Hi, next up is a wooden sideboard for family dining rooms, something that holds cutlery, table linen and the good crockery in one piece. Drawers should be at least 100 mm deep inside, pull out at least 250 mm and take 8 kg each. The cupboard part has to swallow a 350 mm serving dish, with at least 400 mm of clear opening at either end. Chairs stand right in front of it, so opening the cupboard can't need any floor space. People like to see that there's crockery inside, but not every stacked plate. Figure on 15 kg a shelf and 40 kg on top, often a television.

It stands against a wall and gets 1,800 mm of width, 1,050 mm of height and 570 mm out from the wall, handles included. A robot vacuum needs 110 mm to get underneath. Two people have to get it into a flat, so 110 kg at most, and less once the loose bits are out. Doors and drawers should move with 20 N or less, because a lot of our buyers are older. There are also children about: a 27 kg child hanging on an open drawer must not bring it down. And people will shove it across the floor, so a foot that catches should survive 250 N from any side.

Homes go from about 30% humidity in winter to 60% in summer, and nothing may stick or split. A scratched or ringed top should be something the owner can put right at home. We'll sell about 500 a year. It's a premium piece, so it can cost what good joinery costs, but it still has to run in batches. Processes and suppliers are up to you.

---

**What the brief asks of the wood**

Two demands pull against each other. The owner must be able to repair the top, and nothing may stick between 30% and 60% humidity. Veneered board hardly moves, but its face is under a millimetre thick and one good sanding can go through it. So I take solid oak, oiled, and design for its movement. From 30% to 60% humidity its moisture changes by about 5 points, and at 0.3% a point it swells up to 1.5% across the grain. Along the grain it barely moves.

That fixes the case. Top, bottom and sides are 25 mm panels, edge-glued from staves, with the grain running round the box, so all four swell together in depth. The corners are mitred. Three short plywood splines, each 70 mm long, key every mitre and leave the panels free between them. The back is 6 mm plywood, glued and nailed in a rebate, and stops the case racking.

**Dividing up the width**

Hinged cupboard doors are out: two leaves across a cupboard about a metre wide would each sweep some 520 mm into the chairs. Two sliding doors that pass each other need no floor. Each uncovers a little less than half the cupboard, so 400 mm of opening calls for a wide one. I give it 1,037 mm, with doors 540 wide that overlap by 43. The drawer bay beside it is 493 wide. With a 20 mm divider and two sides, that makes 1,600.

Four drawer fronts of 170 mm with five gaps of 3 mm fill 695 mm. Each front swells by 170 × 1.5% = 2.6 mm, so a 2.5 mm gap would close. Panels add 50 mm and the space below the case 185, which gives a height of 930.

In depth, the doors take the front 57 mm of the case. Behind them is a 405 mm shelf, enough for the dish. The case is 480 deep.

A partition halves the cupboard behind the doors. Without it the top spans 1,037 mm, and 500 N in the middle bends it by 500 × 1,037³ / (48 × 10,000 × 625,000) = 1.9 mm. The doors can't spare that, as the next section shows. Halving the span cuts it to about 0.2 mm.

**Doors without a track**

A top-hung track would put metal on show and hang the doors' weight from the top. I let each door stand in a groove in the bottom instead. Its lower rail has a tongue 5.5 mm high, which rests on 0.5 mm of polyethylene tape in a 5 mm groove and keeps the shoulders 1 mm off the sill. The upper tongue only guides, 5 mm deep in a 12 mm groove. Above the door is a 6 mm gap. Lifting the door 4.5 mm frees its foot, which then swings forward, so the top may sag by only 1.5 mm before a door is trapped.

A door weighs about 5 kg. At a friction of 0.3 it slides with 5 × 9.81 × 0.3 = 15 N.

The doors pass 3 mm apart, so nothing may project from the front of the rear one. Each stile gets a finger recess, 18 × 100 mm and 12 deep. The rear door's recess must not disappear behind the front door, so rubber buffers stop that door after 450 mm, with the recess 14 mm clear. The front door travels the full 497.

The panes are 5 mm tempered reeded glass, which shows colour and shape but not each plate. Each sits in a rubber channel behind the frame, held by pinned oak beads. The frames are 22 mm thick, with bridle joints of roughly a third of that.

**Drawers that stay light when they are out**

Plain wooden runners are the traditional choice. A drawer with 10 kg in it weighs about 15 kg. Drawn out 260 mm, its weight lies about 67 mm beyond the runners' front ends, with 168 mm of box left inside. The runners then bear about 210 N at the front and 60 N at the back, and at a friction of 0.3 that is 81 N to push it home. So I buy 350 mm ball slides, rated at 35 kg a pair, with stops, a detent and release levers.

The box is 16 mm oak with glued lock joints and a captive plywood bottom. The front is a separate board, screwed on through 6 mm holes that let it shift 1 mm each way for even gaps. The slides run across the grain of the case. Their front screw is fixed and the others sit in slots: the last one moves 256 × 1.5% = 3.8 mm and has 4.5.

**A base that lets the bottom move**

Legs screwed straight to the bottom would see 250 N × 185 mm = 46 N m, or over 1 kN on screws 40 mm apart with 18 mm of thread in oak. I build a separate frame instead. Rails 50 mm high join four turned legs, splayed 6° along the length. The long rails are tenoned into the legs, and the end rails' dowels pass through those tenons. Two cross braces, 60 mm wide, lie under the divider and the partition. Only their middle screws hold the bottom fast; the outer ones sit in slots, and the corner screws in 8 mm holes.

At a caught foot, 250 N lengthwise turns the tenon with 39 N m. The 570 N that a leg carries when all is loaded stands 18 mm outside the tenon's middle and can add 10. Together they give a peak of about 3 MPa in the glue over its two 26 × 40 mm cheeks. Crosswise, about 1 kN pulls on one 10 mm dowel, or 1.1 MPa over 28 mm of glue.

**The child on the drawer**

With all drawers out and loaded, the rest of the cabinet, about 77 kg acting 190 mm behind the front feet's edge, holds it down with 144 N m. With 300 mm of travel the drawers would take about 70 of that back, and a 27 kg child on the pull, 354 mm in front of the feet, would bring 27 × 9.81 × 0.354 = 94 N m, so it would tip. I therefore let them out 260 mm. They then take back about 45 and leave 99, and the child, now 314 mm in front, brings 27 × 9.81 × 0.314 = 83 N m. The cabinet stands, even without straps.

If the child bounces and doubles the load to 166 N m, ballast along the back would have to weigh some 16 kg, and 98 + 16 = 114 kg breaks the mass limit. Two webbing straps to the wall do it and weigh next to nothing. They pull down 440 mm behind the feet's edge, so the still child asks nothing of them, the bouncing one about 150 N. Each strap comes with a nylon plug for masonry; a metal cavity anchor for plasterboard isn't in the model yet.

**Making and assembling it**

At 500 a year, jigs, soft jaws and a set of moulder knives are all the special tooling that pays. Panels are sawn and routed flat, door parts are moulded in lengths, legs are turned and then trimmed and mortised in soft jaws. Slides, pulls, dowels and screws are catalogue parts; the glass is ordered to size.

The base is glued first and the bottom screwed onto it. Divider and partition are dowelled in, then top, splines and sides go on, and the back squares the case. Shelves and drawers follow, and the doors are lifted in last. At the customer's wall the straps are let out to 500 mm to give room for driving the screws, then drawn taut.

**Check against the brief**

- Room: met. 1,600 wide of 1,800, 930 high of 1,050, and 512 of 570 from wall to pulls, with a 15 mm gap behind.
- Mass: about 98 kg (oak 80, plywood 8, glass and fittings 10). Under the limit of 110, and about 60 with drawers, doors and shelves out; to be weighed, since oak varies.
- Space underneath: met, 135 mm below the rails for a robot that needs 110.
- Drawers: met. 121 mm deep inside against 100, 260 mm of travel against 250, rated 10 kg against 8.
- Cupboard: met. Shelf 405 mm deep for the 350 mm dish, openings 450 and 497 where 400 is asked. The left one is smaller, the price of keeping its recess in reach. The doors need no floor space, and the reeded glass blurs the plates.
- Loads: I rate a shelf at 20 kg and the top at 50, above the 15 and 40 in the brief. A shelf bends 0.1 mm. The front edge between the legs has no back panel to stiffen it, so its sag under full load is to be tested.
- Force: doors met at 15 N of the 20 allowed. Drawers should need 5 to 10 N; to be tested.
- Child: tipping met, by calculation. The cabinet's own weight holds the still child, with 99 N m against 83, and the straps hold the bouncing one. The slides are not up to it: child and loaded drawer make 27 + 15 = 42 kg on a pair rated at 35, and more in a bounce, so they may bend. A stronger pair must be chosen before release, and tested. The strap kit suits masonry and, once it has cavity anchors, plasterboard; any other wall needs its own fixing. The model still has only the masonry plugs, so the cavity anchors must be added to its parts list before release. An owner who skips the straps has no protection against the bouncing child, whose 166 N m would tip the cabinet. That stays open: the client must say whether straps may be relied on, or allow 114 kg for ballast.
- Caught foot: to be tested. The glue on the long rails' tenons is the weak spot; if it gives at 250 N, rails and tenons must be made taller.
- Humidity: met by the gaps and slots, if the oak is built at middling moisture. The 3 mm gaps round the fronts look wide in winter.
- Home repair: met, the top is 25 mm of solid oiled oak, which the owner can sand and oil again.
- Cost: not costed; materials, bought parts and shop hours for a batch have to be priced before release.

Nothing latches or seals the doors; friction alone keeps them where they are left.

design.py (build123d, millimetres) builds the pieces and their assembly, and ends with product, the parts list, where each made piece names the folder of its shop programs. Its other words: bodies: what moves as one, the first standing still; joins: how the copies of a body hold; joints: a tree, each at 0 in the pose drawn; stops: copies that meet at the end of a range; order: each copy with the way it comes from, and how far; show: about six seconds of the product at work; carries: the load of its use; yearly: how many are made in a year; spec: the ratings, loads, sizes and flows of such a product.

FILE: design.py
"""Oak sideboard: mitred case on splayed legs, four drawers on ball slides, two bypass doors with reeded glass.

Boards are modelled lying flat, with the grain along X.
"""
from functools import cache
from math import cos, radians, sqrt, tan

from build123d import *

# Case: oak wider than 200 is edge-glued from staves, and is drawn and sawn as one board
WIDTH, DEPTH, HEIGHT, CLEARANCE = 1600, 480, 930, 185
PANEL, BOARD, CORNER_R, EASE = 25, 20, 3, 1.5
BEVEL, BEVEL_ANGLE, SETBACK = 14, 30, 9
DIVIDER_X = -272
FIT = 0.2  # play of a glued joint
PLY, BACK_LAP = 6, 15  # back in its rebate
SPLINE_L, SPLINE_W, SPLINE_YS, SPLINE_Z, SPLINE_RUNOUT = 70, 26, (-125, 20, 165), 16, 20
DOWEL_D, DOWEL_L, DOWEL_HOLE, DOWEL_YS = 8, 30, 16, (-155, -35, 85, 205)
CASE_H = HEIGHT - CLEARANCE
INNER_W, INNER_H = WIDTH - 2 * PANEL, CASE_H - 2 * PANEL
FLOOR, MID = CLEARANCE + PANEL, CLEARANCE + CASE_H / 2
FACE, REAR = SETBACK - DEPTH / 2, DEPTH / 2 - PLY
BAY_L, BAY_R = -INNER_W / 2, DIVIDER_X - BOARD / 2
CUPBOARD_L, CUPBOARD_R = DIVIDER_X + BOARD / 2, INNER_W / 2
PARTITION_X, PARTITION_FRONT = (CUPBOARD_L + CUPBOARD_R) / 2, -178
DECK_SLOT_X, SIDE_SLOT_X = WIDTH / 2 - PLY - SPLINE_W + SPLINE_RUNOUT, CASE_H / 2 - SPLINE_Z
SPLINE_SLOTS = [(s, y - SPLINE_L / 2, y + SPLINE_L / 2) for s in (-1, 1) for y in SPLINE_YS]
BACK_W, BACK_H = INNER_W + 2 * BACK_LAP - 1, INNER_H + 2 * BACK_LAP - 1

# Anti-tip kit: the case stands on its legs, and two straps run taut from divider and partition down to plugs in the wall
STRAP_L, STRAP_W, STRAP_T, STRAP_EYE, STRAP_Z, STRAP_SCREW_L = 250, 20, 1.5, 15, 860, 30
STRAP_LET_OUT = 500  # with its buckle let out, the case stands far enough from the wall to drive the wall screws
WALL_GAP, PLUG_D, PLUG_L, WALL_SCREW_L = 15, 6, 40, 50  # the screw passes the plug's tip
STRAP_DROP = STRAP_L - 2 * STRAP_EYE
STRAP_XS = (DIVIDER_X, PARTITION_X)

# Shelves
LEFT_SHELF, RIGHT_SHELF = 513, 685
SHELF_L, SHELF_W, SHELF_Y = 506, 405, 28
PIN_D, PIN_L, PIN_PITCH, PIN_SPAN, NOTCH, NOTCH_W = 5, 20, 32, 352, 4, 8  # 32 mm system holes
SHELF_BAY = PARTITION_X - BOARD / 2 - CUPBOARD_L
PIN_DROP, NOTCH_X = BOARD - NOTCH + PIN_D / 2, (SHELF_BAY - PIN_L) / 2 + 2

# Screws and nails
SCREW_D, SCREW_HEAD, SCREW_HOLE, PILOT_D, PILOT = 3.5, 7, 4, 2.5, 16.5
BASE_SCREW_D, BASE_SCREW_L, BASE_PILOT_D, BASE_PILOT = 4, 40, 2.8, 19
BOLT_D, BOLT_L, BOLT_HOLE, WASHER_T, SWELL = 4, 40, 4.5, 1, 8

# Drawers
FRONT_W, FRONT_H, DRAWERS = 488, 170, 4
BOX_L, BOX_H, BOX_T = 430, 140, 16
LOCK_T, GROOVE_DEPTH, BOTTOM_Y = 8, 5, -57  # lock joints and the bottom's groove
FRONT_SCREWS = [(x, y) for x in (-180, 180) for y in (-30, 40)]
FRONT_SCREW_L, ADJUST_HOLE = 30, 6  # wide holes in the box, so that each front is set to even gaps
SLIDE_L, SLIDE_H, SLIDE_T, TRAVEL = 350, 35, 12.7, 260  # side-mounted ball slide, which takes 12.7 a side
SLIDE_WALL, SLIDE_MOUTH, MEMBER_H, SLIDE_SETBACK = 1.2, 25, 23, 2
SLIDE_HOLES = (35, 163, 291)  # from its front end, in the 32 mm system
RUNNER_SCREW_L, RAIL_SCREW_L, RAIL_PILOT = 16, 13, 12.5
BAY_X, BOX_W = (BAY_L + BAY_R) / 2, BAY_R - BAY_L - 2 * SLIDE_T
DRAWER_PITCH = FRONT_H + (INNER_H - DRAWERS * FRONT_H) / (DRAWERS + 1)
DRAWER_ZS = [((DRAWERS - 1) / 2 - k) * DRAWER_PITCH for k in range(DRAWERS)]
BOX_Y, BOX_INSIDE = FACE + BOARD + BOX_L / 2, BOX_W - 2 * BOX_T
BOX_END_L, LOCK_X = BOX_INSIDE + 2 * GROOVE_DEPTH - 1, BOX_L / 2 - BOX_T + (LOCK_T - FIT) / 2
BOTTOM_L, BOTTOM_W = BOX_INSIDE + 2 * GROOVE_DEPTH - 1, BOX_L - 2 * BOX_T + 2 * GROOVE_DEPTH - 1
SLIDE_Y = FACE + BOARD + SLIDE_SETBACK
RUNNER_PILOTS = [(z, SLIDE_Y + x) for z in DRAWER_ZS for x in SLIDE_HOLES]
RAIL_PILOTS = [SLIDE_Y + x - BOX_Y for x in SLIDE_HOLES]

# Cup pull, a catalogue fitting
PULL_W, PULL_H, PULL_RIM, PULL_FLANGE, PULL_FOOT, MOUTH, LIP_H, LIP_OUT, PULL_BLEND = 90, 40, 4, 2.5, 12, 2, 4, 1, 1
PULL_OUT, PULL_WALL, DRAFT = 25, 2, 2
PULL_CENTRES, BOSS_Y, BOSS_D, SPIGOT_D, SPIGOT, THREAD = 64, 6.5, 8, 7, 5, 9.5  # two M4 at 64 centres
PULL_HOLES = [(s * PULL_CENTRES / 2, BOSS_Y - PULL_H / 2) for s in (-1, 1)]
SOCKET_D, SOCKET = SPIGOT_D + 1, SPIGOT + 0.5

# Doors: each stands on its tongue, on glide tape in the groove; lifted by the gap above it, its foot swings out of the finished case
DOOR_W, STILE, TOP_RAIL, BOTTOM_RAIL, STICKING, LIFT = 540, 52, 37, 55, 12, 6
RECESS_L, RECESS_W, RECESS_Y, REED = 100, 18, 24, 11
DOOR_T, CHEEK, STICKING_DEPTH, DOOR_GAP, ARRIS = 22, 7, 4, 3, 1
LOW_GROOVE, TOP_TONGUE, TOP_GROOVE, GROOVE_W = 5, 11, 12, 9
TAPE_W, TAPE_T, SILL_GAP = 8, 0.5, 1  # the shoulders clear the sill
RECESS_DEPTH, RECESS_R, REED_H, GLASS_T, GLASS_GAP = 12, 5, 1, 5, 2
GASKET_W, GASKET_LIP = 10, 1  # a U-channel round the pane carries it and takes up its tolerance
FINGER_ROOM, BUFFER_D = 14, 8.5  # the rear door meets its buffers with its recess this far from the front door
DOOR_H, LOW_TONGUE = INNER_H - LIFT - SILL_GAP, LOW_GROOVE - TAPE_T + SILL_GAP
SIGHT_W, SIGHT_H = DOOR_W - 2 * STILE, DOOR_H - TOP_RAIL - BOTTOM_RAIL
SIGHT_MID, STILE_FLAT = BOTTOM_RAIL + SIGHT_H / 2, STILE - STICKING
GLAZED_W, GLAZED_H, GASKET_T = SIGHT_W + 2 * STICKING, SIGHT_H + 2 * STICKING, GLASS_T + 2 * GASKET_LIP
PANE_W, PANE_H, BEAD_T = GLAZED_W - 2 * GLASS_GAP, GLAZED_H - 2 * GLASS_GAP, DOOR_T - CHEEK - GASKET_T
DOOR_YS = [FACE + ARRIS + DOOR_T / 2 + k * (DOOR_T + DOOR_GAP) for k in (0, 1)]
FRONT_TRAVEL = CUPBOARD_R - CUPBOARD_L - DOOR_W
REAR_TRAVEL = FRONT_TRAVEL - RECESS_Y - RECESS_W / 2 - FINGER_ROOM
GROOVE_ENDS = (CUPBOARD_R, CUPBOARD_L + DOOR_W + REAR_TRAVEL)
BUFFER_X = GROOVE_ENDS[1] + BUFFER_D / 2

# Base
LEG_X, LEG_Y, LEG_TOP_D, LEG_FOOT_D, FOOT_R, SPLAY = 626, 190, 40, 45, 6, 6
RAIL_H, LONG_SEAT, GLIDE_D, GLIDE_H = 50, 12, 26, 6
RAIL_T, END_SEAT, END_RAIL_OUT = 22, 16, 3
TENON_L, TENON_H, TENON_T, END_PLAY = 26, 40, 8, 0.5  # the long rail's tenon, flush with its lower edge
PEG_D, PEG_L, PEG_IN_LEG, PEG_DROPS = 10, 60, 28, (19, 41)  # the end rail's dowels, which also peg that tenon
BRACE_X, BRACE_W, BRACE_DOWEL, BRACE_PITCH, BRACE_SLOT = 265, 60, 16, 130, 6
BLOCK_HEEL, BLOCK_W, BLOCK_SCREW_X, BLOCK_HOLE, OVERSIZE = 18, 50, 46, 26, 8
BLOCK_SCREW_L, BLOCK_PILOT = 40, 20
LEG_H, MORTISE = CLEARANCE - GLIDE_H, TENON_L + END_PLAY
FOOT_X = LEG_H * tan(radians(SPLAY))
LONG_RAIL_L, END_RAIL_L, BRACE_L = 2 * (LEG_X - LONG_SEAT), 2 * (LEG_Y - END_SEAT), 2 * LEG_Y - RAIL_T
CORNER_X, CORNER_Y = LEG_X + END_RAIL_OUT - RAIL_T / 2, BRACE_L / 2
BLOCK_Y = (RAIL_H - RAIL_T) / 2  # where blocks and braces meet a rail
PEG_HOLES = [(s * (LEG_X + END_RAIL_OUT), RAIL_H / 2 - drop) for s in (-1, 1) for drop in PEG_DROPS]
BRACE_HOLES = [(s * BRACE_X + t * BRACE_DOWEL, BLOCK_Y) for s in (-1, 1) for t in (-1, 1)]
BASE_SCREWS = [(s * BRACE_X, k * BRACE_PITCH) for s in (-1, 1) for k in (-1, 0, 1)] + [
    (s * (CORNER_X - BLOCK_HOLE), t * (CORNER_Y - BLOCK_HOLE)) for s in (-1, 1) for t in (-1, 1)]

C, LOW, HIGH = Align.CENTER, Align.MIN, Align.MAX


# Features that many pieces share

def board(length, width, thickness, ease=0, y=0):
    """A planed board on z = 0, its long edges eased."""
    with Locations((0, y)):
        blank = Box(length, width, thickness, align=(C, C, LOW))
    if ease:
        fillet(blank.edges().filter_by(Axis.X), ease)


def trench(x, y, z):
    """Cuts away what lies within three ranges."""
    with Locations((min(x), min(y), min(z))):
        Box(*(abs(b - a) for a, b in (x, y, z)), align=LOW, mode=Mode.SUBTRACT)


def slot(start, end, width, floor, depth, plane=Plane.XY):
    """A round-ended groove between two centres."""
    with BuildSketch(plane.offset(floor)) as outline:
        SlotCenterPoint((Vector(start) + Vector(end)) / 2, end, width)
    extrude(outline.sketch, depth, mode=Mode.SUBTRACT)


def holes(points, z, d, depth=None):
    with Locations(*[(x, y, z) for x, y in points]):
        Hole(d / 2, depth)


def bore(seats, d, depth):
    """Holes into any face: each seat is a point and the way that the drill goes."""
    with Locations(*[Plane(at, z_dir=-Vector(way)).location for at, way in seats]):
        Hole(d / 2, depth)


def end_seats(length, ys, z):
    return [((s * length / 2, y, z), (-s, 0, 0)) for s in (-1, 1) for y in ys]


def pin_holes(shelf_top):
    return [(shelf_top - PIN_DROP - MID + k * PIN_PITCH, SHELF_Y + s * PIN_SPAN / 2) for s in (-1, 1) for k in (-1, 0, 1)]


# Case

@cache
def case_panel(length):
    """Mitred at both ends, bevelled in front, rebated behind; the outer face is z = 0."""
    with BuildPart() as panel:
        board(length, DEPTH, PANEL)
        fillet(panel.edges().group_by(Axis.Z)[0], CORNER_R)
        with BuildSketch(Plane.XZ):
            Trapezoid(length, PANEL, 45, align=(C, LOW))
        extrude(amount=DEPTH / 2, both=True, mode=Mode.INTERSECT)
        with BuildSketch(Plane.YZ):
            with Locations((-DEPTH / 2, PANEL)):
                Polygon((0, 0), (0, -BEVEL), (BEVEL * tan(radians(BEVEL_ANGLE)), 0), align=None)
            with Locations((REAR, PANEL)):
                Rectangle(PLY, BACK_LAP, align=(LOW, HIGH))
        extrude(amount=length / 2, both=True, mode=Mode.SUBTRACT)
    return panel.part


def deck_holes(hand):
    return [(hand * x, y) for x in (DIVIDER_X, PARTITION_X) for y in DOWEL_YS] + [(hand * BUFFER_X, DOOR_YS[1])]


def deck(hand, groove):
    """Top or bottom: spline slots, door grooves, and holes for the dowels and the rear door's buffer."""
    with BuildPart() as panel:
        add(case_panel(WIDTH))
        for s, y0, y1 in SPLINE_SLOTS:
            slot((s * DECK_SLOT_X, y0), (s * DECK_SLOT_X, y1), 2 * SPLINE_RUNOUT, SPLINE_Z - (PLY + FIT) / 2, PLY + FIT)
        for y, end in zip(DOOR_YS, GROOVE_ENDS):
            slot((hand * CUPBOARD_L, y), (hand * end, y), GROOVE_W, PANEL - groove, groove)
        holes(deck_holes(hand), PANEL, DOWEL_D, DOWEL_HOLE)
    return panel.part


def make_top():
    return deck(-1, TOP_GROOVE)


def make_bottom():
    with BuildPart() as panel:
        add(deck(1, LOW_GROOVE))
        holes(BASE_SCREWS, 0, BASE_PILOT_D, BASE_PILOT)
    return panel.part


def side(points, d, depth):
    with BuildPart() as panel:
        add(case_panel(CASE_H))
        for s, y0, y1 in SPLINE_SLOTS:
            slot((s * SIDE_SLOT_X, y0), (s * SIDE_SLOT_X, y1), PLY + FIT, PLY, PANEL)
        holes(points, PANEL, d, depth)
    return panel.part


def make_left_side():
    return side(RUNNER_PILOTS, PILOT_D, PILOT)


def make_right_side():
    return side(pin_holes(RIGHT_SHELF), PIN_D, PIN_L / 2)


def upright(front, left_holes, right_holes):
    """Dowelled at both ends; the face z = 0 looks to the right."""
    with BuildPart() as panel:
        board(INNER_H, REAR - front, BOARD, EASE, (REAR + front) / 2)
        bore(end_seats(INNER_H, DOWEL_YS, BOARD / 2), DOWEL_D, DOWEL_HOLE)
        holes(left_holes[0], BOARD, *left_holes[1:])
        holes(right_holes, 0, PIN_D, PIN_L / 2)
        bore([((STRAP_Z - MID, REAR, BOARD / 2), (0, -1, 0))], BASE_PILOT_D, STRAP_SCREW_L - PLY)
    return panel.part


def make_divider():
    return upright(FACE, (RUNNER_PILOTS, PILOT_D, PILOT), pin_holes(LEFT_SHELF))


def make_partition():
    return upright(PARTITION_FRONT, (pin_holes(LEFT_SHELF), PIN_D, PIN_L / 2), pin_holes(RIGHT_SHELF))


def make_shelf():
    """Underside up; each notch traps its pin."""
    with BuildPart() as shelf:
        board(SHELF_L, SHELF_W, BOARD, EASE)
        for s in (-1, 1):
            for y in (-PIN_SPAN / 2, PIN_SPAN / 2):
                slot((s * NOTCH_X, y), (s * SHELF_L / 2, y), NOTCH_W, BOARD - NOTCH, NOTCH)
    return shelf.part


@cache
def plywood(length, width):
    with BuildPart() as sheet:
        board(length, width, PLY)
    return sheet.part


def make_spline():
    """Short, so that the panels can swell between one spline and the next."""
    return plywood(SPLINE_L, SPLINE_W - 2 * FIT)


def make_back():
    with BuildPart() as back:
        board(BACK_W, BACK_H, PLY)
        holes([(x, STRAP_Z - MID) for x in STRAP_XS], PLY, BOLT_HOLE)
    return back.part


# Drawers

@cache
def make_drawer_front():
    with BuildPart() as front:
        board(FRONT_W, FRONT_H, BOARD)
        fillet(front.edges().group_by(Axis.Z)[-1], EASE)
        holes(PULL_HOLES, BOARD, BOLT_HOLE)
        holes(PULL_HOLES, BOARD, SOCKET_D, SOCKET)
        holes(FRONT_SCREWS, 0, BASE_PILOT_D, PILOT)
    return front.part


def box_board(length):
    """A drawer wall, inner face up, grooved for the bottom."""
    board(length, BOX_H, BOX_T, EASE)
    trench((-length / 2, length / 2), (BOTTOM_Y, BOTTOM_Y + PLY + FIT), (BOX_T - GROOVE_DEPTH, BOX_T))


@cache
def drawer_side(hand):
    with BuildPart() as wall:
        box_board(BOX_L)
        for x in (-LOCK_X, LOCK_X):
            trench((x - LOCK_T / 2, x + LOCK_T / 2), (-BOX_H / 2, BOX_H / 2), (BOX_T - GROOVE_DEPTH, BOX_T))
        holes([(hand * x, 0) for x in RAIL_PILOTS], 0, PILOT_D, RAIL_PILOT)
    return wall.part


def make_left_drawer_side():
    return drawer_side(1)


def make_right_drawer_side():
    return drawer_side(-1)


@cache
def make_box_back():
    with BuildPart() as wall:
        box_board(BOX_END_L)
        for s in (-1, 1):
            trench((s * BOX_INSIDE / 2, s * BOX_END_L / 2), (-BOX_H / 2, BOX_H / 2), (0, BOX_T - LOCK_T + FIT))
    return wall.part


@cache
def make_box_front():
    with BuildPart() as wall:
        add(make_box_back())
        holes(PULL_HOLES + FRONT_SCREWS, BOX_T, ADJUST_HOLE)
    return wall.part


def make_drawer_bottom():
    return plywood(BOTTOM_L, BOTTOM_W)


# Doors

def frame_section(width, tongue=0):
    """Moulding of stiles and rails, from the outer edge y = 0 to the glass: bevel in front, rebate behind."""
    flat, lip = width - STICKING, DOOR_T - CHEEK
    inner = [(flat, 0), (flat, lip), (width, lip), (width, DOOR_T - STICKING_DEPTH), (flat, DOOR_T)]
    if not tongue:
        return inner + [(ARRIS, DOOR_T), (0, DOOR_T - ARRIS), (0, ARRIS), (ARRIS, 0)]
    back, front = CHEEK + FIT / 2, lip - FIT / 2
    return inner + [(0, DOOR_T), (0, front), (ARRIS - tongue, front), (-tongue, front - ARRIS),
                    (-tongue, back + ARRIS), (ARRIS - tongue, back), (0, back), (0, 0)]


@cache
def stile(hand):
    """From its foot at x = 0: bridle slots, the bevel mitred to meet the rails', and a finger recess."""
    with BuildPart() as bar:
        with BuildSketch(Plane.YZ):
            Polygon(*[(hand * y, z) for y, z in frame_section(STILE)][::hand], align=None)
        extrude(amount=DOOR_H)
        for end, way, rail in ((0, 1, BOTTOM_RAIL), (DOOR_H, -1, TOP_RAIL)):
            root, corner = end + way * (rail - STICKING), end + way * rail
            trench((end, root), (0, hand * STILE), (CHEEK, DOOR_T - CHEEK))
            with BuildSketch():
                Polygon((end, hand * STILE_FLAT), (root, hand * STILE_FLAT), (corner, hand * STILE), (end, hand * STILE), align=None)
            extrude(amount=DOOR_T, dir=(0, 0, 1), mode=Mode.SUBTRACT)
        half = (RECESS_L - RECESS_W) / 2
        slot((SIGHT_MID - half, hand * RECESS_Y), (SIGHT_MID + half, hand * RECESS_Y), RECESS_W, DOOR_T - RECESS_DEPTH, RECESS_DEPTH)
        fillet(bar.edges(Select.LAST).group_by(Axis.Z)[0], RECESS_R)
    return bar.part


def make_left_stile():
    return stile(-1)


def make_right_stile():
    return stile(1)


@cache
def door_rail(width, tongue):
    """The tongue runs on along the tenons, over the whole width of the door."""
    with BuildPart() as bar:
        with BuildSketch(Plane.YZ):
            Polygon(*frame_section(width, tongue), align=None)
        extrude(amount=DOOR_W / 2, both=True)
        for s in (-1, 1):
            for cheek in ((0, CHEEK + FIT / 2), (DOOR_T - CHEEK - FIT / 2, DOOR_T)):
                trench((s * GLAZED_W / 2, s * DOOR_W / 2), (0, width), cheek)
            with BuildSketch():
                Polygon((s * GLAZED_W / 2, width - STICKING), (s * GLAZED_W / 2, width), (s * SIGHT_W / 2, width), align=None)
            extrude(amount=DOOR_T, dir=(0, 0, 1), mode=Mode.SUBTRACT)
    return bar.part


def make_top_rail():
    return door_rail(TOP_RAIL, TOP_TONGUE)


def make_bottom_rail():
    return door_rail(BOTTOM_RAIL, LOW_TONGUE)


@cache
def bead(length):
    with BuildPart() as strip:
        with BuildSketch():
            Trapezoid(length - 2 * FIT, STICKING, 45, align=(C, LOW))
        extrude(amount=BEAD_T)
    return strip.part


def make_long_bead():
    return bead(GLAZED_H)


def make_short_bead():
    return bead(GLAZED_W)


def make_pane():
    count = round(PANE_W / REED)
    valleys = [(PANE_W * (k / count - 0.5), GLASS_T - REED_H) for k in range(count + 1)]
    with BuildPart() as pane:
        with BuildSketch(Plane.XZ):
            with BuildLine():
                for a, b in zip(valleys, valleys[1:]):
                    SagittaArc(a, b, REED_H)
                Polyline(valleys[-1], (PANE_W / 2, 0), (-PANE_W / 2, 0), valleys[0])
            make_face()
        extrude(amount=PANE_H / 2, both=True)
    return pane.part

# Base

@cache
def leg(hand):
    """Splayed toward +x from the middle of its top; the end rail meets it on the side of hand."""
    length = LEG_H / cos(radians(SPLAY))
    spare = (LEG_FOOT_D - LEG_TOP_D) / 2 / length * FOOT_R
    with BuildPart() as post:
        with Locations(Rot(0, -SPLAY, 0) * Pos(0, 0, -length / 2)):
            Cone(LEG_FOOT_D / 2 + spare, LEG_TOP_D / 2 - spare, length + 2 * FOOT_R)
        split(bisect_by=Plane.XY, keep=Keep.BOTTOM)
        split(bisect_by=Plane.XY.offset(-LEG_H))
        fillet(post.edges().group_by(Axis.Z)[0], FOOT_R)
        for seat in (Plane((-LONG_SEAT, 0, 0), (0, 0, -1), (-1, 0, 0)), Plane((END_RAIL_OUT, hand * END_SEAT, 0), (0, 0, -1), (0, hand, 0))):
            with Locations(seat):
                Box(RAIL_H, LEG_FOOT_D, LEG_FOOT_D, align=(LOW, C, LOW), mode=Mode.SUBTRACT)
        trench((-LONG_SEAT, MORTISE - LONG_SEAT), (-(TENON_T + FIT) / 2, (TENON_T + FIT) / 2), (-RAIL_H, TENON_H + FIT - RAIL_H))
        bore([((END_RAIL_OUT, hand * END_SEAT, -drop), (0, -hand, 0)) for drop in PEG_DROPS], PEG_D, PEG_IN_LEG + END_PLAY)
        holes([(FOOT_X, 0)], -LEG_H, PILOT_D, PILOT + GLIDE_H)
    return post.part


def make_leg_a():
    return leg(1)


def make_leg_b():
    return leg(-1)


def block_pilots(corner):
    return [((s * (corner - BLOCK_SCREW_X * sqrt(2)), BLOCK_Y, RAIL_T), (s, 0, -1)) for s in (-1, 1)]

@cache
def make_long_rail():
    """Inner face up. Its tenons fill square mortises in the legs."""
    with BuildPart() as rail:
        board(LONG_RAIL_L + 2 * TENON_L, RAIL_H, RAIL_T, EASE)
        for s in (-1, 1):
            tenon = (s * LONG_RAIL_L / 2, s * (LONG_RAIL_L / 2 + TENON_L))
            for z in (0, (RAIL_T + TENON_T) / 2):
                trench(tenon, (-RAIL_H / 2, RAIL_H / 2), (z, z + (RAIL_T - TENON_T) / 2))
            trench(tenon, (TENON_H - RAIL_H / 2, RAIL_H / 2), (0, RAIL_T))
        holes(PEG_HOLES, RAIL_T, PEG_D)
        holes(BRACE_HOLES, RAIL_T, DOWEL_D, DOWEL_HOLE)
        bore(block_pilots(CORNER_X), PILOT_D, BLOCK_PILOT)
    return rail.part


END_RAIL_SEATS = end_seats(END_RAIL_L, [RAIL_H / 2 - drop for drop in PEG_DROPS], RAIL_T / 2)
BRACE_SEATS = end_seats(BRACE_L, (-BRACE_DOWEL, BRACE_DOWEL), RAIL_T / 2)
BLOCK_SEATS = [Location((s * BLOCK_SCREW_X, BLOCK_HEEL + BLOCK_W, RAIL_T / 2), (-90, 0, 0)) for s in (-1, 1)]


@cache
def make_end_rail():
    with BuildPart() as rail:
        board(END_RAIL_L, RAIL_H, RAIL_T, EASE)
        bore(END_RAIL_SEATS, PEG_D, PEG_L - PEG_IN_LEG + END_PLAY)
        bore(block_pilots(CORNER_Y), PILOT_D, BLOCK_PILOT)
    return rail.part


@cache
def make_cross_brace():
    """Only the middle screw is fixed: the others slide in slots as the bottom swells."""
    with BuildPart() as brace:
        board(BRACE_L, BRACE_W, RAIL_T)
        bore(BRACE_SEATS, DOWEL_D, DOWEL_HOLE)
        holes([(0, 0)], RAIL_T, BOLT_HOLE)
        for x in (-BRACE_PITCH, BRACE_PITCH):
            slot((x - SWELL / 2, 0), (x + SWELL / 2, 0), BRACE_SLOT, 0, RAIL_T)
    return brace.part


@cache
def make_corner_block():
    """A strip mitred at both ends, its grain across the corner; the rails' faces meet at the origin."""
    with BuildPart() as block:
        with BuildSketch():
            with Locations((0, BLOCK_HEEL + BLOCK_W)):
                Trapezoid(2 * (BLOCK_HEEL + BLOCK_W), BLOCK_W, 45, rotation=180, align=(C, LOW))
        extrude(amount=RAIL_T)
        holes([(0, BLOCK_HOLE * sqrt(2))], RAIL_T, OVERSIZE)
        with Locations(*BLOCK_SEATS):
            CounterSinkHole(SCREW_HOLE / 2, SCREW_HEAD / 2, BLOCK_W, 90)
    return block.part


# Bought parts

@cache
def turned(*outline):
    """A round part about Z, from (radius, z) points."""
    with BuildPart() as part:
        with BuildSketch(Plane.XZ):
            Polygon(*outline, align=None)
        revolve()
    return part.part


def make_wood_screw(length):
    r = SCREW_D / 2
    return turned((0, 0), (SCREW_HEAD / 2, 0), (r, -r), (r, 1.2 * SCREW_D - length), (0.15, -length), (0, -length))


def make_washer_screw(length):
    r = BASE_SCREW_D / 2
    return turned((0, 3.5), (3, 3.5), (4, 1.2), (7, 1), (7, 0), (r, 0), (r, 5 - length), (0.15, -length), (0, -length))


def make_pull_screw():
    return turned((0, 3.1), (2.45, 3.1), (4, 1.4), (4, 0), (BOLT_D / 2, 0), (BOLT_D / 2, -BOLT_L), (0, -BOLT_L))


def make_washer(bore, d, thickness):
    return turned((bore / 2, 0), (d / 2, 0), (d / 2, thickness), (bore / 2, thickness))


def make_pan_screw(length):
    r = SCREW_D / 2
    return turned((0, 2.4), (2.2, 2.4), (SCREW_HEAD / 2, 1.2), (SCREW_HEAD / 2, 0), (r, 0), (r, SCREW_D - length), (0.15, -length), (0, -length))


@cache
def make_runner():
    """The slide's fixed channel, from its front end: one round hole, then slots in which the panel can swell."""
    with BuildPart() as channel:
        with BuildSketch(Plane.YZ):
            Rectangle(SLIDE_H, SLIDE_T - SLIDE_WALL, align=(C, LOW))
            with Locations((0, SLIDE_WALL)):
                Rectangle(SLIDE_H - 2 * SLIDE_WALL, SLIDE_T - 3 * SLIDE_WALL, align=(C, LOW), mode=Mode.SUBTRACT)
                Rectangle(SLIDE_MOUTH, SLIDE_T, align=(C, LOW), mode=Mode.SUBTRACT)
        extrude(amount=SLIDE_L)
        with Locations((SLIDE_L, 0)):
            Box(SLIDE_WALL, SLIDE_H, SLIDE_T - SLIDE_WALL, align=(HIGH, C, LOW))  # the tab that the shut drawer meets
        holes([(SLIDE_HOLES[0], 0)], SLIDE_WALL, SCREW_HOLE)
        for x in SLIDE_HOLES[1:]:
            slot((x - SWELL / 2, 0), (x + SWELL / 2, 0), BOLT_HOLE, 0, SLIDE_WALL)
    return channel.part


@cache
def make_drawer_rail():
    """The slide's moving member. Its catch stops it at full travel; with the lever pressed, the drawer comes out."""
    with BuildPart() as rail:
        with BuildSketch(Plane.YZ):
            with Locations((0, SLIDE_WALL + FIT / 2)):
                Rectangle(MEMBER_H, SLIDE_T - SLIDE_WALL - FIT / 2, align=(C, LOW))
                Rectangle(SLIDE_H - 2 * SLIDE_WALL - FIT, SLIDE_T - 3 * SLIDE_WALL - FIT, align=(C, LOW))  # the ball races
            Rectangle(MEMBER_H - 2 * SLIDE_WALL, SLIDE_T - SLIDE_WALL, align=(C, LOW), mode=Mode.SUBTRACT)
        extrude(amount=SLIDE_L - SLIDE_WALL)
        holes([(x, 0) for x in SLIDE_HOLES], SLIDE_T, SCREW_HOLE)
    return rail.part


def dome(grow):
    """The pull's cup: a spheroid about X, cut off at the drawer's face and, with draft, at the mouth."""
    rise = PULL_H - PULL_RIM - MOUTH
    radius = (rise ** 2 + PULL_OUT ** 2) / (2 * PULL_OUT)
    with BuildPart() as cup:
        with BuildSketch(Plane(origin=(0, MOUTH, PULL_OUT - radius))):
            Ellipse((PULL_W / 2 - PULL_RIM) * radius / rise + grow, radius + grow)
            split(bisect_by=Plane.XZ)
        revolve(axis=Axis((0, MOUTH, PULL_OUT - radius), (1, 0, 0)))
        split(bisect_by=Plane.XY)
        split(bisect_by=Plane(origin=(0, MOUTH, 0), z_dir=(0, 1, -tan(radians(DRAFT)))))
    return cup.part


def pull_hollow():
    """The room for the fingers, between the two bosses."""
    with BuildPart() as hollow:
        add(dome(-PULL_WALL))
        with BuildSketch():
            with Locations(*[(s * (PULL_CENTRES - BOSS_D + PULL_W) / 2, BOSS_Y + BOSS_D / 2) for s in (-1, 1)]):
                RectangleRounded(PULL_W, PULL_H, BOSS_D / 2, align=(C, HIGH))
        extrude(amount=PULL_OUT, taper=-DRAFT, mode=Mode.SUBTRACT)
    return hollow.part


def make_cup_pull():
    with BuildPart() as pull:
        add(dome(0))
        with BuildSketch() as flange:
            with Locations((0, MOUTH)):
                Ellipse(PULL_W / 2, PULL_H - MOUTH)
            split(bisect_by=Plane.XZ, keep=Keep.BOTTOM)
            Rectangle(PULL_W - 2 * PULL_FOOT, 2 * (MOUTH + 1), mode=Mode.SUBTRACT)
            fillet(flange.vertices().group_by(Axis.Y)[0], MOUTH - FIT)
        extrude(amount=PULL_FLANGE)
        arches = pull.edges().filter_by_position(Axis.Z, PULL_FLANGE - FIT, PULL_FLANGE + FIT).sort_by(Axis.Y)[-2:]
        fillet(arches[0], PULL_BLEND)
        add(dome(LIP_OUT).split(Plane(origin=(0, MOUTH + LIP_H, 0), z_dir=(0, 1, tan(radians(DRAFT)))), Keep.BOTTOM))  # the bead along the mouth
        add(pull_hollow(), mode=Mode.SUBTRACT)
        with BuildSketch():
            with Locations(*[(x, BOSS_Y) for x, _ in PULL_HOLES]):
                Circle(SPIGOT_D / 2)
        extrude(amount=-SPIGOT, taper=DRAFT)
        holes([(x, BOSS_Y) for x, _ in PULL_HOLES], -SPIGOT, BOLT_D, THREAD)
    return pull.part


@cache
def make_gasket():
    with BuildPart() as gasket:
        board(GLAZED_W, GLAZED_H, GASKET_T)
        Box(GLAZED_W - 2 * GASKET_W, GLAZED_H - 2 * GASKET_W, GASKET_T, align=(C, C, LOW), mode=Mode.SUBTRACT)
        trench((-PANE_W / 2, PANE_W / 2), (-PANE_H / 2, PANE_H / 2), (GASKET_LIP, GASKET_LIP + GLASS_T))
    return gasket.part


def make_tape(end):
    with BuildPart() as tape:
        Box(end - CUPBOARD_L, TAPE_W, TAPE_T, align=(LOW, C, LOW))
    return tape.part


def make_nail(d, length, head):
    return turned((0, 0), (head / 2, 0), (head / 2, -d / 4), (d / 2, -d / 2), (d / 2, d - length), (0, -length))


@cache
def make_wall_strap():
    # the buckle that draws it taut once the case stands at the wall, and the tail that is pulled from above, are left off
    under = [(STRAP_EYE, 0), (-STRAP_EYE, 0), (STRAP_EYE - STRAP_DROP, WALL_GAP - STRAP_T), (-STRAP_EYE - STRAP_DROP, WALL_GAP - STRAP_T)]
    with BuildPart() as strap:
        with BuildSketch(Plane.YZ):
            Polygon(*[(y, z + STRAP_T) for y, z in under], *under[::-1], align=None)
        extrude(amount=STRAP_W / 2, both=True)
        holes([(0, 0), (0, -STRAP_DROP)], WALL_GAP, BOLT_HOLE)
    return strap.part


def make_pin(d, length):
    return turned((0, -length / 2), (d / 2 - 0.5, -length / 2), (d / 2, 0.5 - length / 2), (d / 2, length / 2 - 0.5), (d / 2 - 0.5, length / 2), (0, length / 2))


def make_glide():
    r = GLIDE_D / 2
    return turned((SCREW_HOLE / 2, GLIDE_H), (r, GLIDE_H), (r, 1.5), (r - 1.5, 0), (SCREW_HEAD / 2, 0), (SCREW_HEAD / 2, 1), (SCREW_HOLE / 2, 2.5))


# Places

def facing(x, y, z, turn=0):
    """Stands a flat piece on edge, its upper face toward the front, then turns it about the vertical."""
    return Pos(x, y, z) * Rot(0, 0, turn) * Rot(90, 0, 0)


def names(piece, *numbers):
    return [f"{piece}-{n}" for n in numbers]


def lot(piece, size, k=1):
    """The k-th lot of so many copies."""
    return names(piece, *range((k - 1) * size + 1, k * size + 1))


def put(copies, way, travel):
    return {"put": copies, "from": way, "travel": travel}


def thread(male, d, pitch, length, top=0):
    return {"male": male, "d": d, "pitch": pitch, "from": [0, 0, top], "to": [0, 0, top - length]}


if __name__ == "__main__":
    signs, flip = (-1, 1), Rot(180, 0, 0)
    corners = [(1, -1), (-1, 1), (1, 1), (-1, -1)]
    legs = [Pos(s * LEG_X, t * LEG_Y, CLEARANCE) * Rot(0, 0, 90 - 90 * s) for s, t in corners]
    feet = [place * Pos(FOOT_X, 0, -CLEARANCE) for place in legs]
    blocks = [Pos(s * CORNER_X, t * CORNER_Y, CLEARANCE - RAIL_T) * Rot(0, 0, turn) for (s, t), turn in zip(corners, (45, -135, 135, -45))]
    shelves = [((CUPBOARD_L + SHELF_BAY / 2), LEFT_SHELF), (CUPBOARD_R - SHELF_BAY / 2, RIGHT_SHELF)]
    runners = [facing(x, SLIDE_Y, MID + z, 90) * Rot(turn, 0, 0) for x, turn in ((BAY_L, 0), (BAY_R, 180)) for z in DRAWER_ZS]
    drawers = [Pos(BAY_X, BOX_Y, MID + z) for z in DRAWER_ZS]
    straps = [facing(x, DEPTH / 2, STRAP_Z, 180) for x in STRAP_XS]
    plugs = [place * Pos(0, -STRAP_DROP, WALL_GAP) for place in straps]
    front, box_front = facing(0, -BOX_L / 2, 0), facing(0, -BOX_L / 2, 0, 180)
    doors = [facing(x, y + DOOR_T / 2, FLOOR + SILL_GAP) for x, y in zip((CUPBOARD_R - DOOR_W / 2, CUPBOARD_L + DOOR_W / 2), DOOR_YS)]
    long_beads = [door * Pos(s * GLAZED_W / 2, SIGHT_MID) * Rot(0, 0, 90 * s) for door in doors for s in signs]
    short_beads = [door * Pos(0, SIGHT_MID + s * GLAZED_H / 2) * Rot(0, 0, 90 + 90 * s) for door in doors for s in signs]
    brads = [place * Location((k * length / 3, STICKING, BEAD_T / 2), (-90, 0, 0))
             for beads, length in ((long_beads, GLAZED_H), (short_beads, GLAZED_W)) for place in beads for k in (-1, 0, 1)]
    nails = [(k * WIDTH / 7, s * (INNER_H + BACK_LAP) / 2) for k in range(-3, 4) for s in signs] + [
        (x, k * INNER_H / 3) for x in (-(INNER_W + BACK_LAP) / 2, DIVIDER_X, PARTITION_X, (INNER_W + BACK_LAP) / 2) for k in (-1, 0, 1)]
    dowel = make_pin(DOWEL_D - 0.1, DOWEL_L)
    peg, buffer, pull, pane = make_pin(PEG_D - 0.1, PEG_L), make_pin(BUFFER_D, DOWEL_HOLE), make_cup_pull(), make_pane()

    assembly = Compound(children=[
        Pos(0, 0, CLEARANCE) * make_bottom(),  # Bottom-1
        Pos(0, 0, HEIGHT) * Rot(0, 180, 0) * make_top(),  # Top-1
        Pos(-WIDTH / 2, 0, MID) * Rot(0, 90, 0) * make_left_side(),  # Left side-1
        Pos(WIDTH / 2, 0, MID) * Rot(0, -90, 0) * make_right_side(),  # Right side-1
        Pos(CUPBOARD_L, 0, MID) * Rot(0, -90, 0) * make_divider(),  # Divider-1
        Pos(PARTITION_X + BOARD / 2, 0, MID) * Rot(0, -90, 0) * make_partition(),  # Partition-1
        *[Pos(s * (WIDTH / 2 - PLY - SPLINE_W / 2), y, MID + t * SIDE_SLOT_X - PLY / 2) * Rot(0, 0, 90) * make_spline() for s in signs for t in signs for y in SPLINE_YS],  # Spline
        *[Pos(x, y, MID + s * INNER_H / 2) * dowel for s in signs for x in (DIVIDER_X, PARTITION_X) for y in DOWEL_YS],  # Dowel
        facing(0, DEPTH / 2, MID) * make_back(),  # Back-1
        *[facing(x, DEPTH / 2, MID + z, 180) * make_nail(1.6, 25, 3.8) for x, z in nails],  # Back nail
        *[place * make_wall_strap() for place in straps],  # Wall strap
        *[place * Pos(0, 0, STRAP_T) * make_washer_screw(STRAP_SCREW_L) for place in straps],  # Strap screw
        *[place * Pos(0, 0, -STRAP_T) * flip * make_washer_screw(WALL_SCREW_L) for place in plugs],  # Wall screw
        *[place * make_washer(BASE_PILOT_D, PLUG_D, PLUG_L) for place in plugs],  # Wall plug
        Pos(CUPBOARD_L, DOOR_YS[0], FLOOR - LOW_GROOVE) * make_tape(GROOVE_ENDS[0]),  # Front glide tape-1
        Pos(CUPBOARD_L, DOOR_YS[1], FLOOR - LOW_GROOVE) * make_tape(GROOVE_ENDS[1]),  # Rear glide tape-1
        *[Pos(BUFFER_X, DOOR_YS[1], MID + s * (INNER_H + DOWEL_HOLE) / 2) * buffer for s in signs],  # Door buffer
        *[Pos(x, SHELF_Y, z) * flip * make_shelf() for x, z in shelves],  # Shelf
        *[facing(x + s * SHELF_BAY / 2, SHELF_Y + t * PIN_SPAN / 2, z - PIN_DROP, 90) * make_pin(PIN_D, PIN_L) for x, z in shelves for s in signs for t in signs],  # Shelf pin
        *[place * make_leg_a() for place in legs[:2]],  # Leg A
        *[place * make_leg_b() for place in legs[2:]],  # Leg B
        *[facing(0, s * (LEG_Y + RAIL_T / 2), CLEARANCE - RAIL_H / 2, 90 - 90 * s) * make_long_rail() for s in signs],  # Long rail
        *[facing(s * (CORNER_X + RAIL_T), 0, CLEARANCE - RAIL_H / 2, -90 * s) * make_end_rail() for s in signs],  # End rail
        *[Pos(s * BRACE_X, 0, CLEARANCE - RAIL_T) * Rot(0, 0, 90) * make_cross_brace() for s in signs],  # Cross brace
        *[facing(x, s * (LEG_Y - END_SEAT + PEG_IN_LEG - PEG_L / 2), CLEARANCE - RAIL_H / 2 + z) * peg for s in signs for x, z in PEG_HOLES],  # Leg dowel
        *[facing(x, s * BRACE_L / 2, CLEARANCE - RAIL_H / 2 + z) * dowel for s in signs for x, z in BRACE_HOLES],  # Brace dowel
        *[place * make_corner_block() for place in blocks],  # Corner block
        *[place * seat * make_wood_screw(BLOCK_SCREW_L) for place in blocks for seat in BLOCK_SEATS],  # Block screw
        *[Pos(x, y, CLEARANCE - RAIL_T) * flip * make_washer_screw(BASE_SCREW_L) for x, y in BASE_SCREWS],  # Base screw
        *[place * make_glide() for place in feet],  # Glide
        *[place * Pos(0, 0, 1) * flip * make_wood_screw(25) for place in feet],  # Glide screw
        *[place * make_runner() for place in runners],  # Runner
        *[place * Pos(x, 0, SLIDE_WALL) * make_pan_screw(RUNNER_SCREW_L) for place in runners for x in SLIDE_HOLES],  # Runner screw
        *[place * make_drawer_rail() for place in runners],  # Drawer rail
        *[place * Pos(x, 0, SLIDE_T - SLIDE_WALL) * flip * make_pan_screw(RAIL_SCREW_L) for place in runners for x in SLIDE_HOLES],  # Rail screw
        *[drawer * front * make_drawer_front() for drawer in drawers],  # Drawer front
        *[drawer * box_front * make_box_front() for drawer in drawers],  # Box front
        *[drawer * facing(0, BOX_L / 2, 0) * make_box_back() for drawer in drawers],  # Box back
        *[drawer * facing(-BOX_W / 2, 0, 0, 90) * make_left_drawer_side() for drawer in drawers],  # Left drawer side
        *[drawer * facing(BOX_W / 2, 0, 0, -90) * make_right_drawer_side() for drawer in drawers],  # Right drawer side
        *[drawer * Pos(0, 0, BOTTOM_Y) * make_drawer_bottom() for drawer in drawers],  # Drawer bottom

        *[drawer * box_front * Pos(x, y, BOX_T) * make_washer_screw(FRONT_SCREW_L) for drawer in drawers for x, y in FRONT_SCREWS],  # Front screw
        *[drawer * front * Pos(0, -PULL_H / 2, BOARD) * pull for drawer in drawers],  # Cup pull
        *[drawer * box_front * Pos(x, y, BOX_T) * make_washer(4.3, 12, WASHER_T) for drawer in drawers for x, y in PULL_HOLES],  # Washer
        *[drawer * box_front * Pos(x, y, BOX_T + WASHER_T) * make_pull_screw() for drawer in drawers for x, y in PULL_HOLES],  # Pull screw
        *[door * Pos(-DOOR_W / 2, 0) * Rot(0, 0, 90) * make_left_stile() for door in doors],  # Left stile
        *[door * Pos(DOOR_W / 2, 0) * Rot(0, 0, 90) * make_right_stile() for door in doors],  # Right stile
        *[door * Pos(0, DOOR_H) * Rot(0, 0, 180) * make_top_rail() for door in doors],  # Top rail
        *[door * make_bottom_rail() for door in doors],  # Bottom rail
        *[door * Pos(0, SIGHT_MID, BEAD_T + GASKET_LIP) * pane for door in doors],  # Pane
        *[door * Pos(0, SIGHT_MID, BEAD_T) * make_gasket() for door in doors],  # Gasket
        *[place * make_long_bead() for place in long_beads],  # Long bead
        *[place * make_short_bead() for place in short_beads],  # Short bead
        *[place * make_nail(1.2, 25, 1.9) for place in brads],  # Brad
    ])

LEFT, RIGHT, FORE, AFT, UP, DOWN = [-1, 0, 0], [1, 0, 0], [0, -1, 0], [0, 1, 0], [0, 0, 1], [0, 0, -1]
MADE = {
    "oak": ["Top", "Bottom", "Left side", "Right side", "Divider", "Partition", "Shelf", "Leg A", "Leg B", "Long rail", "End rail",
            "Cross brace", "Corner block", "Drawer front", "Box front", "Box back", "Left drawer side", "Right drawer side",
            "Left stile", "Right stile", "Top rail", "Bottom rail", "Long bead", "Short bead"],
    "plywood": ["Back", "Drawer bottom", "Spline"]}
SLIDE = f"side-mounted ball-bearing drawer slide {SLIDE_L} x {SLIDE_H} x {SLIDE_T}, {TRAVEL} travel, 35 kg a pair, with end stops, hold-in detent and release lever"
bodies, joints, stops, glued, drawer_steps, door_steps = {"case": []}, [], [], [], [], []

for k in range(1, DRAWERS + 1):
    name = f"drawer {k}"
    face, ahead, behind, left, right, base, handle = (f"{piece}-{k}" for piece in (
        "Drawer front", "Box front", "Box back", "Left drawer side", "Right drawer side", "Drawer bottom", "Cup pull"))
    washers, bolts, screws = lot("Washer", 2, k), lot("Pull screw", 2, k), lot("Front screw", 4, k)
    channels, rails = names("Runner", k, k + DRAWERS), names("Drawer rail", k, k + DRAWERS)
    left_screws, right_screws = lot("Rail screw", 3, k), lot("Rail screw", 3, k + DRAWERS)
    bodies[name] = [face, ahead, behind, left, right, base, handle, *rails, *left_screws, *right_screws, *screws, *washers, *bolts]
    joints.append({"name": name, "type": "slide", "on": "case", "moves": name, "at": [BAY_X, BOX_Y, MID + DRAWER_ZS[k - 1]], "axis": FORE, "range": [0, TRAVEL]})
    stops += [{"joint": name, "at": 0, "between": [rail, channel]} for rail, channel in zip(rails, channels)]
    glued += [(end, wall) for end in (ahead, behind) for wall in (left, right)]
    drawer_steps += [
        {"group": name, "steps": [
            {"put": [left]}, put([ahead, behind], RIGHT, 20), put([base], RIGHT, BOX_W), put([right], RIGHT, 20),
            put(rails[:1], LEFT, 20), put(left_screws, LEFT, 30), put(rails[1:], RIGHT, 20), put(right_screws, RIGHT, 30),
            put([face], FORE, 20), put(screws, AFT, 40), put([handle], FORE, 20), put(washers, AFT, 10), put(bolts, AFT, 50)]},
        put([f"@{name}"], FORE, DEPTH)]

for k, name, way, travel, shut, ends in (
        (1, "right door", LEFT, FRONT_TRAVEL, ["Right stile-1", "Right side-1"], [["Left stile-1", "Divider-1"]]),
        (2, "left door", RIGHT, REAR_TRAVEL, ["Left stile-2", "Divider-1"], [["Bottom rail-2", "Door buffer-1"], ["Top rail-2", "Door buffer-2"]])):
    stiles, rails, glass, gasket = [f"Left stile-{k}", f"Right stile-{k}"], [f"Bottom rail-{k}", f"Top rail-{k}"], f"Pane-{k}", f"Gasket-{k}"
    beads = lot("Long bead", 2, k) + lot("Short bead", 2, k)
    pins = [lot("Brad", 3, n) for n in (2 * k - 1, 2 * k, 2 * k + 3, 2 * k + 4)]
    bodies[name] = [*stiles, *rails, glass, gasket, *beads, *sum(pins, [])]
    joints.append({"name": name, "type": "slide", "on": "case", "moves": name, "at": [PARTITION_X, DOOR_YS[k - 1], FLOOR], "axis": way,
                   "range": [0, travel], "lifts_off": True})
    stops += [{"joint": name, "at": 0, "between": shut}] + [{"joint": name, "at": travel, "between": pair} for pair in ends]
    glued += [(a, b) for a in stiles for b in rails]
    door_steps += [
        {"group": name, "steps": [
            {"put": stiles[:1]}, put(rails, RIGHT, 60), put(stiles[1:], RIGHT, 60),
            {"group": f"glass {k}", "steps": [{"put": [glass]}, {"put": [gasket], "in_place": "wound"}]}, put([f"@glass {k}"], AFT, 30),
            put(beads[:2], AFT, 20), put(beads[2:], AFT, 20), *[put(three, out, 30) for three, out in zip(pins, (RIGHT, LEFT, UP, DOWN))]]},
        put([f"@{name}"], UP, 20)]

CORNERS = [("Leg A-1", 1, 2), ("Leg A-2", 2, 1), ("Leg B-1", 2, 2), ("Leg B-2", 1, 1)]  # leg, long rail, end rail
for k, (post, long, end) in enumerate(CORNERS, 1):
    rails = [f"Long rail-{long}", f"End rail-{end}"]
    glued += [(piece, rail) for piece in (post, f"Corner block-{k}") for rail in rails]
    glued += [(dowel, piece) for dowel in lot("Leg dowel", 2, 2 * (long - 1) + end) for piece in (post, *rails)]
    glued += [(dowel, piece) for dowel in lot("Brace dowel", 2, 2 * (long - 1) + end) for piece in (rails[0], f"Cross brace-{end}")]
glued += [(tape, "Bottom-1") for tape in ("Front glide tape-1", "Rear glide tape-1")]
pressed = [("Door buffer-1", "Bottom-1"), ("Door buffer-2", "Top-1")]
MITRES = [(wall, level) for wall in ("Left side-1", "Right side-1") for level in ("Bottom-1", "Top-1")]
glued += MITRES + [(spline, panel) for k, pair in enumerate(MITRES, 1) for spline in lot("Spline", 3, k) for panel in pair]
for k, pair in enumerate([(level, wall) for level in ("Bottom-1", "Top-1") for wall in ("Divider-1", "Partition-1")], 1):
    glued += [(dowel, panel) for dowel in lot("Dowel", 4, k) for panel in pair]
glued += [("Back-1", panel) for panel in ("Top-1", "Bottom-1", "Left side-1", "Right side-1")]
resting = [(f"Shelf-{k}", pin) for k in (1, 2) for pin in lot("Shelf pin", 4, k)]  # the pins slip into their holes, and the shelf traps them

product = {
    "name": "Oak sideboard with four drawers and two sliding reeded-glass doors",
    "yearly": 500,
    "pieces": {
        **{piece: {"folder": piece.lower().replace(" ", "_"), "material": material, "finish": "oak"} for material in MADE for piece in MADE[material]},
        "Pane": {"bought": f"tempered reeded glass {PANE_W} x {PANE_H} x {GLASS_T}", "material": "glass", "finish": "clear"},
        "Gasket": {"bought": f"glazing U-channel for {GLASS_T} mm glass, off the roll", "material": "rubber EPDM", "finish": "black rubber"},
        "Cup pull": {"bought": f"black cup pull {PULL_W} x {PULL_H}, two M4 at {PULL_CENTRES} centres", "material": "zinc", "finish": "#211c1a paint",
                     "threads": [{"male": False, "d": BOLT_D, "pitch": 0.7, "from": [x, BOSS_Y, -SPIGOT], "to": [x, BOSS_Y, THREAD - SPIGOT]} for x, _ in PULL_HOLES]},
        "Runner": {"bought": SLIDE, "material": "steel", "finish": "zinc steel", "grams": 175},
        "Drawer rail": {"bought": SLIDE, "material": "steel", "finish": "zinc steel", "grams": 130},
        **{tape: {"bought": f"self-adhesive UHMW glide tape {TAPE_W} x {TAPE_T}, {end - CUPBOARD_L:g} long", "material": "UHMW-PE", "finish": "clear"}
           for tape, end in zip(("Front glide tape", "Rear glide tape"), GROOVE_ENDS)},
        "Door buffer": {"bought": f"push-in rubber buffer {BUFFER_D} x {DOWEL_HOLE}, for an {DOWEL_D} mm hole", "material": "rubber", "finish": "black rubber"},
        **{piece: {"bought": f"beech dowel {d} x {length}", "material": "beech", "finish": "beech"}
           for piece, d, length in (("Dowel", DOWEL_D, DOWEL_L), ("Brace dowel", DOWEL_D, DOWEL_L), ("Leg dowel", PEG_D, PEG_L))},
        "Shelf pin": {"bought": "brass shelf pin 5 x 20", "material": "brass", "finish": "brass"},
        "Glide": {"bought": "screw-on furniture glide 26 x 6", "material": "PA6", "finish": "black plastic"},
        "Back nail": {"bought": "flat-head nail 1.6 x 25", "material": "steel", "finish": "zinc steel"},
        "Brad": {"bought": "brad nail 1.2 x 25", "material": "steel", "finish": "zinc steel"},
        **{piece: {"bought": f"{head}-head wood screw {d} x {length}", "material": "steel", "finish": "zinc steel", "threads": [thread(True, d, -1.8, length)]}
           for piece, head, d, length in (
               ("Base screw", "washer", BASE_SCREW_D, BASE_SCREW_L), ("Front screw", "washer", BASE_SCREW_D, FRONT_SCREW_L),
               ("Strap screw", "washer", BASE_SCREW_D, STRAP_SCREW_L), ("Wall screw", "washer", BASE_SCREW_D, WALL_SCREW_L),
               ("Runner screw", "pan", SCREW_D, RUNNER_SCREW_L), ("Rail screw", "pan", SCREW_D, RAIL_SCREW_L))},
        "Wall strap": {"bought": f"adjustable anti-tip webbing strap {STRAP_W} x {STRAP_LET_OUT} with eyelets and a flat cam buckle, drawn taut to {STRAP_L}", "material": "webbing", "finish": "black fabric"},
        "Wall plug": {"bought": f"nylon wall plug {PLUG_D} x {PLUG_L}", "material": "PA6", "finish": "grey plastic"},
        "Glide screw": {"bought": "WOOD 3.5x25"}, "Block screw": {"bought": "WOOD 3.5x40"},
        "Pull screw": {"bought": "ISO7045 M4x40"},
        "Washer": {"bought": "large washer ISO 7093, 4.3 x 12 x 1", "material": "steel", "finish": "zinc steel"}},
    "bodies": bodies,
    "joins": [[a, b, how] for how, pairs in (("glue", glued), ("press", pressed), ("rests", resting)) for a, b in pairs],
    "joints": joints,
    "stops": stops,
    "order": [
        {"put": ["Long rail-1"]}, put(["Leg B-2"], LEFT, 40), put(["Leg A-1"], RIGHT, 40),
        put(lot("Leg dowel", 4) + lot("Brace dowel", 4), AFT, 40), put(lot("End rail", 2) + lot("Cross brace", 2), AFT, 40),
        {"group": "rear frame", "steps": [
            {"put": ["Long rail-2"]}, put(["Leg A-2"], LEFT, 40), put(["Leg B-1"], RIGHT, 40), put(lot("Leg dowel", 4, 2) + lot("Brace dowel", 4, 2), FORE, 40)]},
        put(["@rear frame"], AFT, 40), put(lot("Corner block", 4), UP, 30),
        *[put(lot("Block screw", 2, k), way, 50) for k, way in enumerate(([-1, 1, 0], [1, -1, 0], [-1, -1, 0], [1, 1, 0]), 1)],
        put(lot("Glide", 4), DOWN, 10), put(lot("Glide screw", 4), DOWN, 30),
        put(["Bottom-1"], UP, 30), put(lot("Base screw", 10), DOWN, 50), put(lot("Dowel", 8), UP, 30),
        put(["Door buffer-1"], UP, 20), put(["Front glide tape-1", "Rear glide tape-1"], UP, 10),
        {"group": "divider", "steps": [{"put": ["Divider-1"]}, put(lot("Runner", 4, 2), LEFT, 20), put(lot("Runner screw", 12, 2), LEFT, 30)]},
        put(["@divider"], UP, 30), put(["Partition-1"], UP, 30), put(lot("Dowel", 8, 2), UP, 30),
        # the doors go in last, tilted, raised into the upper groove and let down; here they stand in place before the top
        *door_steps, {"group": "top", "steps": [{"put": ["Top-1"]}, put(["Door buffer-2"], DOWN, 20)]}, put(["@top"], UP, 30),
        put(lot("Spline", 6), LEFT, 30), put(lot("Spline", 6, 2), RIGHT, 30),
        {"group": "left side", "steps": [{"put": ["Left side-1"]}, put(lot("Runner", 4), RIGHT, 20), put(lot("Runner screw", 12), RIGHT, 30)]},
        put(["@left side"], LEFT, 50), put(["Right side-1"], RIGHT, 50),
        put(names("Shelf pin", 1, 2, 5, 6), RIGHT, 20), put(names("Shelf pin", 3, 4, 7, 8), LEFT, 20),
        # the shelves are tilted in from the front before the doors; here they come level through the open back
        {"put": lot("Shelf", 2), "path": [[0, 0, 10], [0, DEPTH, 0]]},
        *drawer_steps, put(["Back-1"], AFT, 20), put(lot("Back nail", 26), AFT, 30),
        *[{"group": f"strap {k}", "steps": [{"put": [f"Wall plug-{k}"]}, put([f"Wall strap-{k}"], FORE, 20), put([f"Wall screw-{k}"], FORE, 50)]} for k in (1, 2)],
        put(["@strap 1"], AFT, 20), put(["@strap 2"], AFT, 20), put(lot("Strap screw", 2), AFT, 40)],
    "show": [
        {"move": {"drawer 1": TRAVEL, "drawer 3": TRAVEL / 2}, "seconds": 1.2}, {"move": {"right door": FRONT_TRAVEL}, "seconds": 1.2},
        {"move": {"right door": 0, "drawer 1": 0, "drawer 3": 0}, "seconds": 1.2},
        {"move": {"left door": REAR_TRAVEL, "drawer 2": TRAVEL / 2, "drawer 4": TRAVEL}, "seconds": 1.2},
        {"move": {"left door": 0, "drawer 2": 0, "drawer 4": 0}, "seconds": 1.2}],
    "carries": [{"on": ["Top-1"], "newtons": 500}, {"on": lot("Shelf", 2), "newtons": 2 * 200}, {"on": lot("Drawer bottom", DRAWERS), "newtons": DRAWERS * 100}],
    "spec": {"size": [WIDTH, DEPTH - SETBACK + PULL_OUT + LIP_OUT + WALL_GAP - STRAP_T + WALL_SCREW_L, HEIGHT]},  # from the pulls to the screws' tips in the wall
}
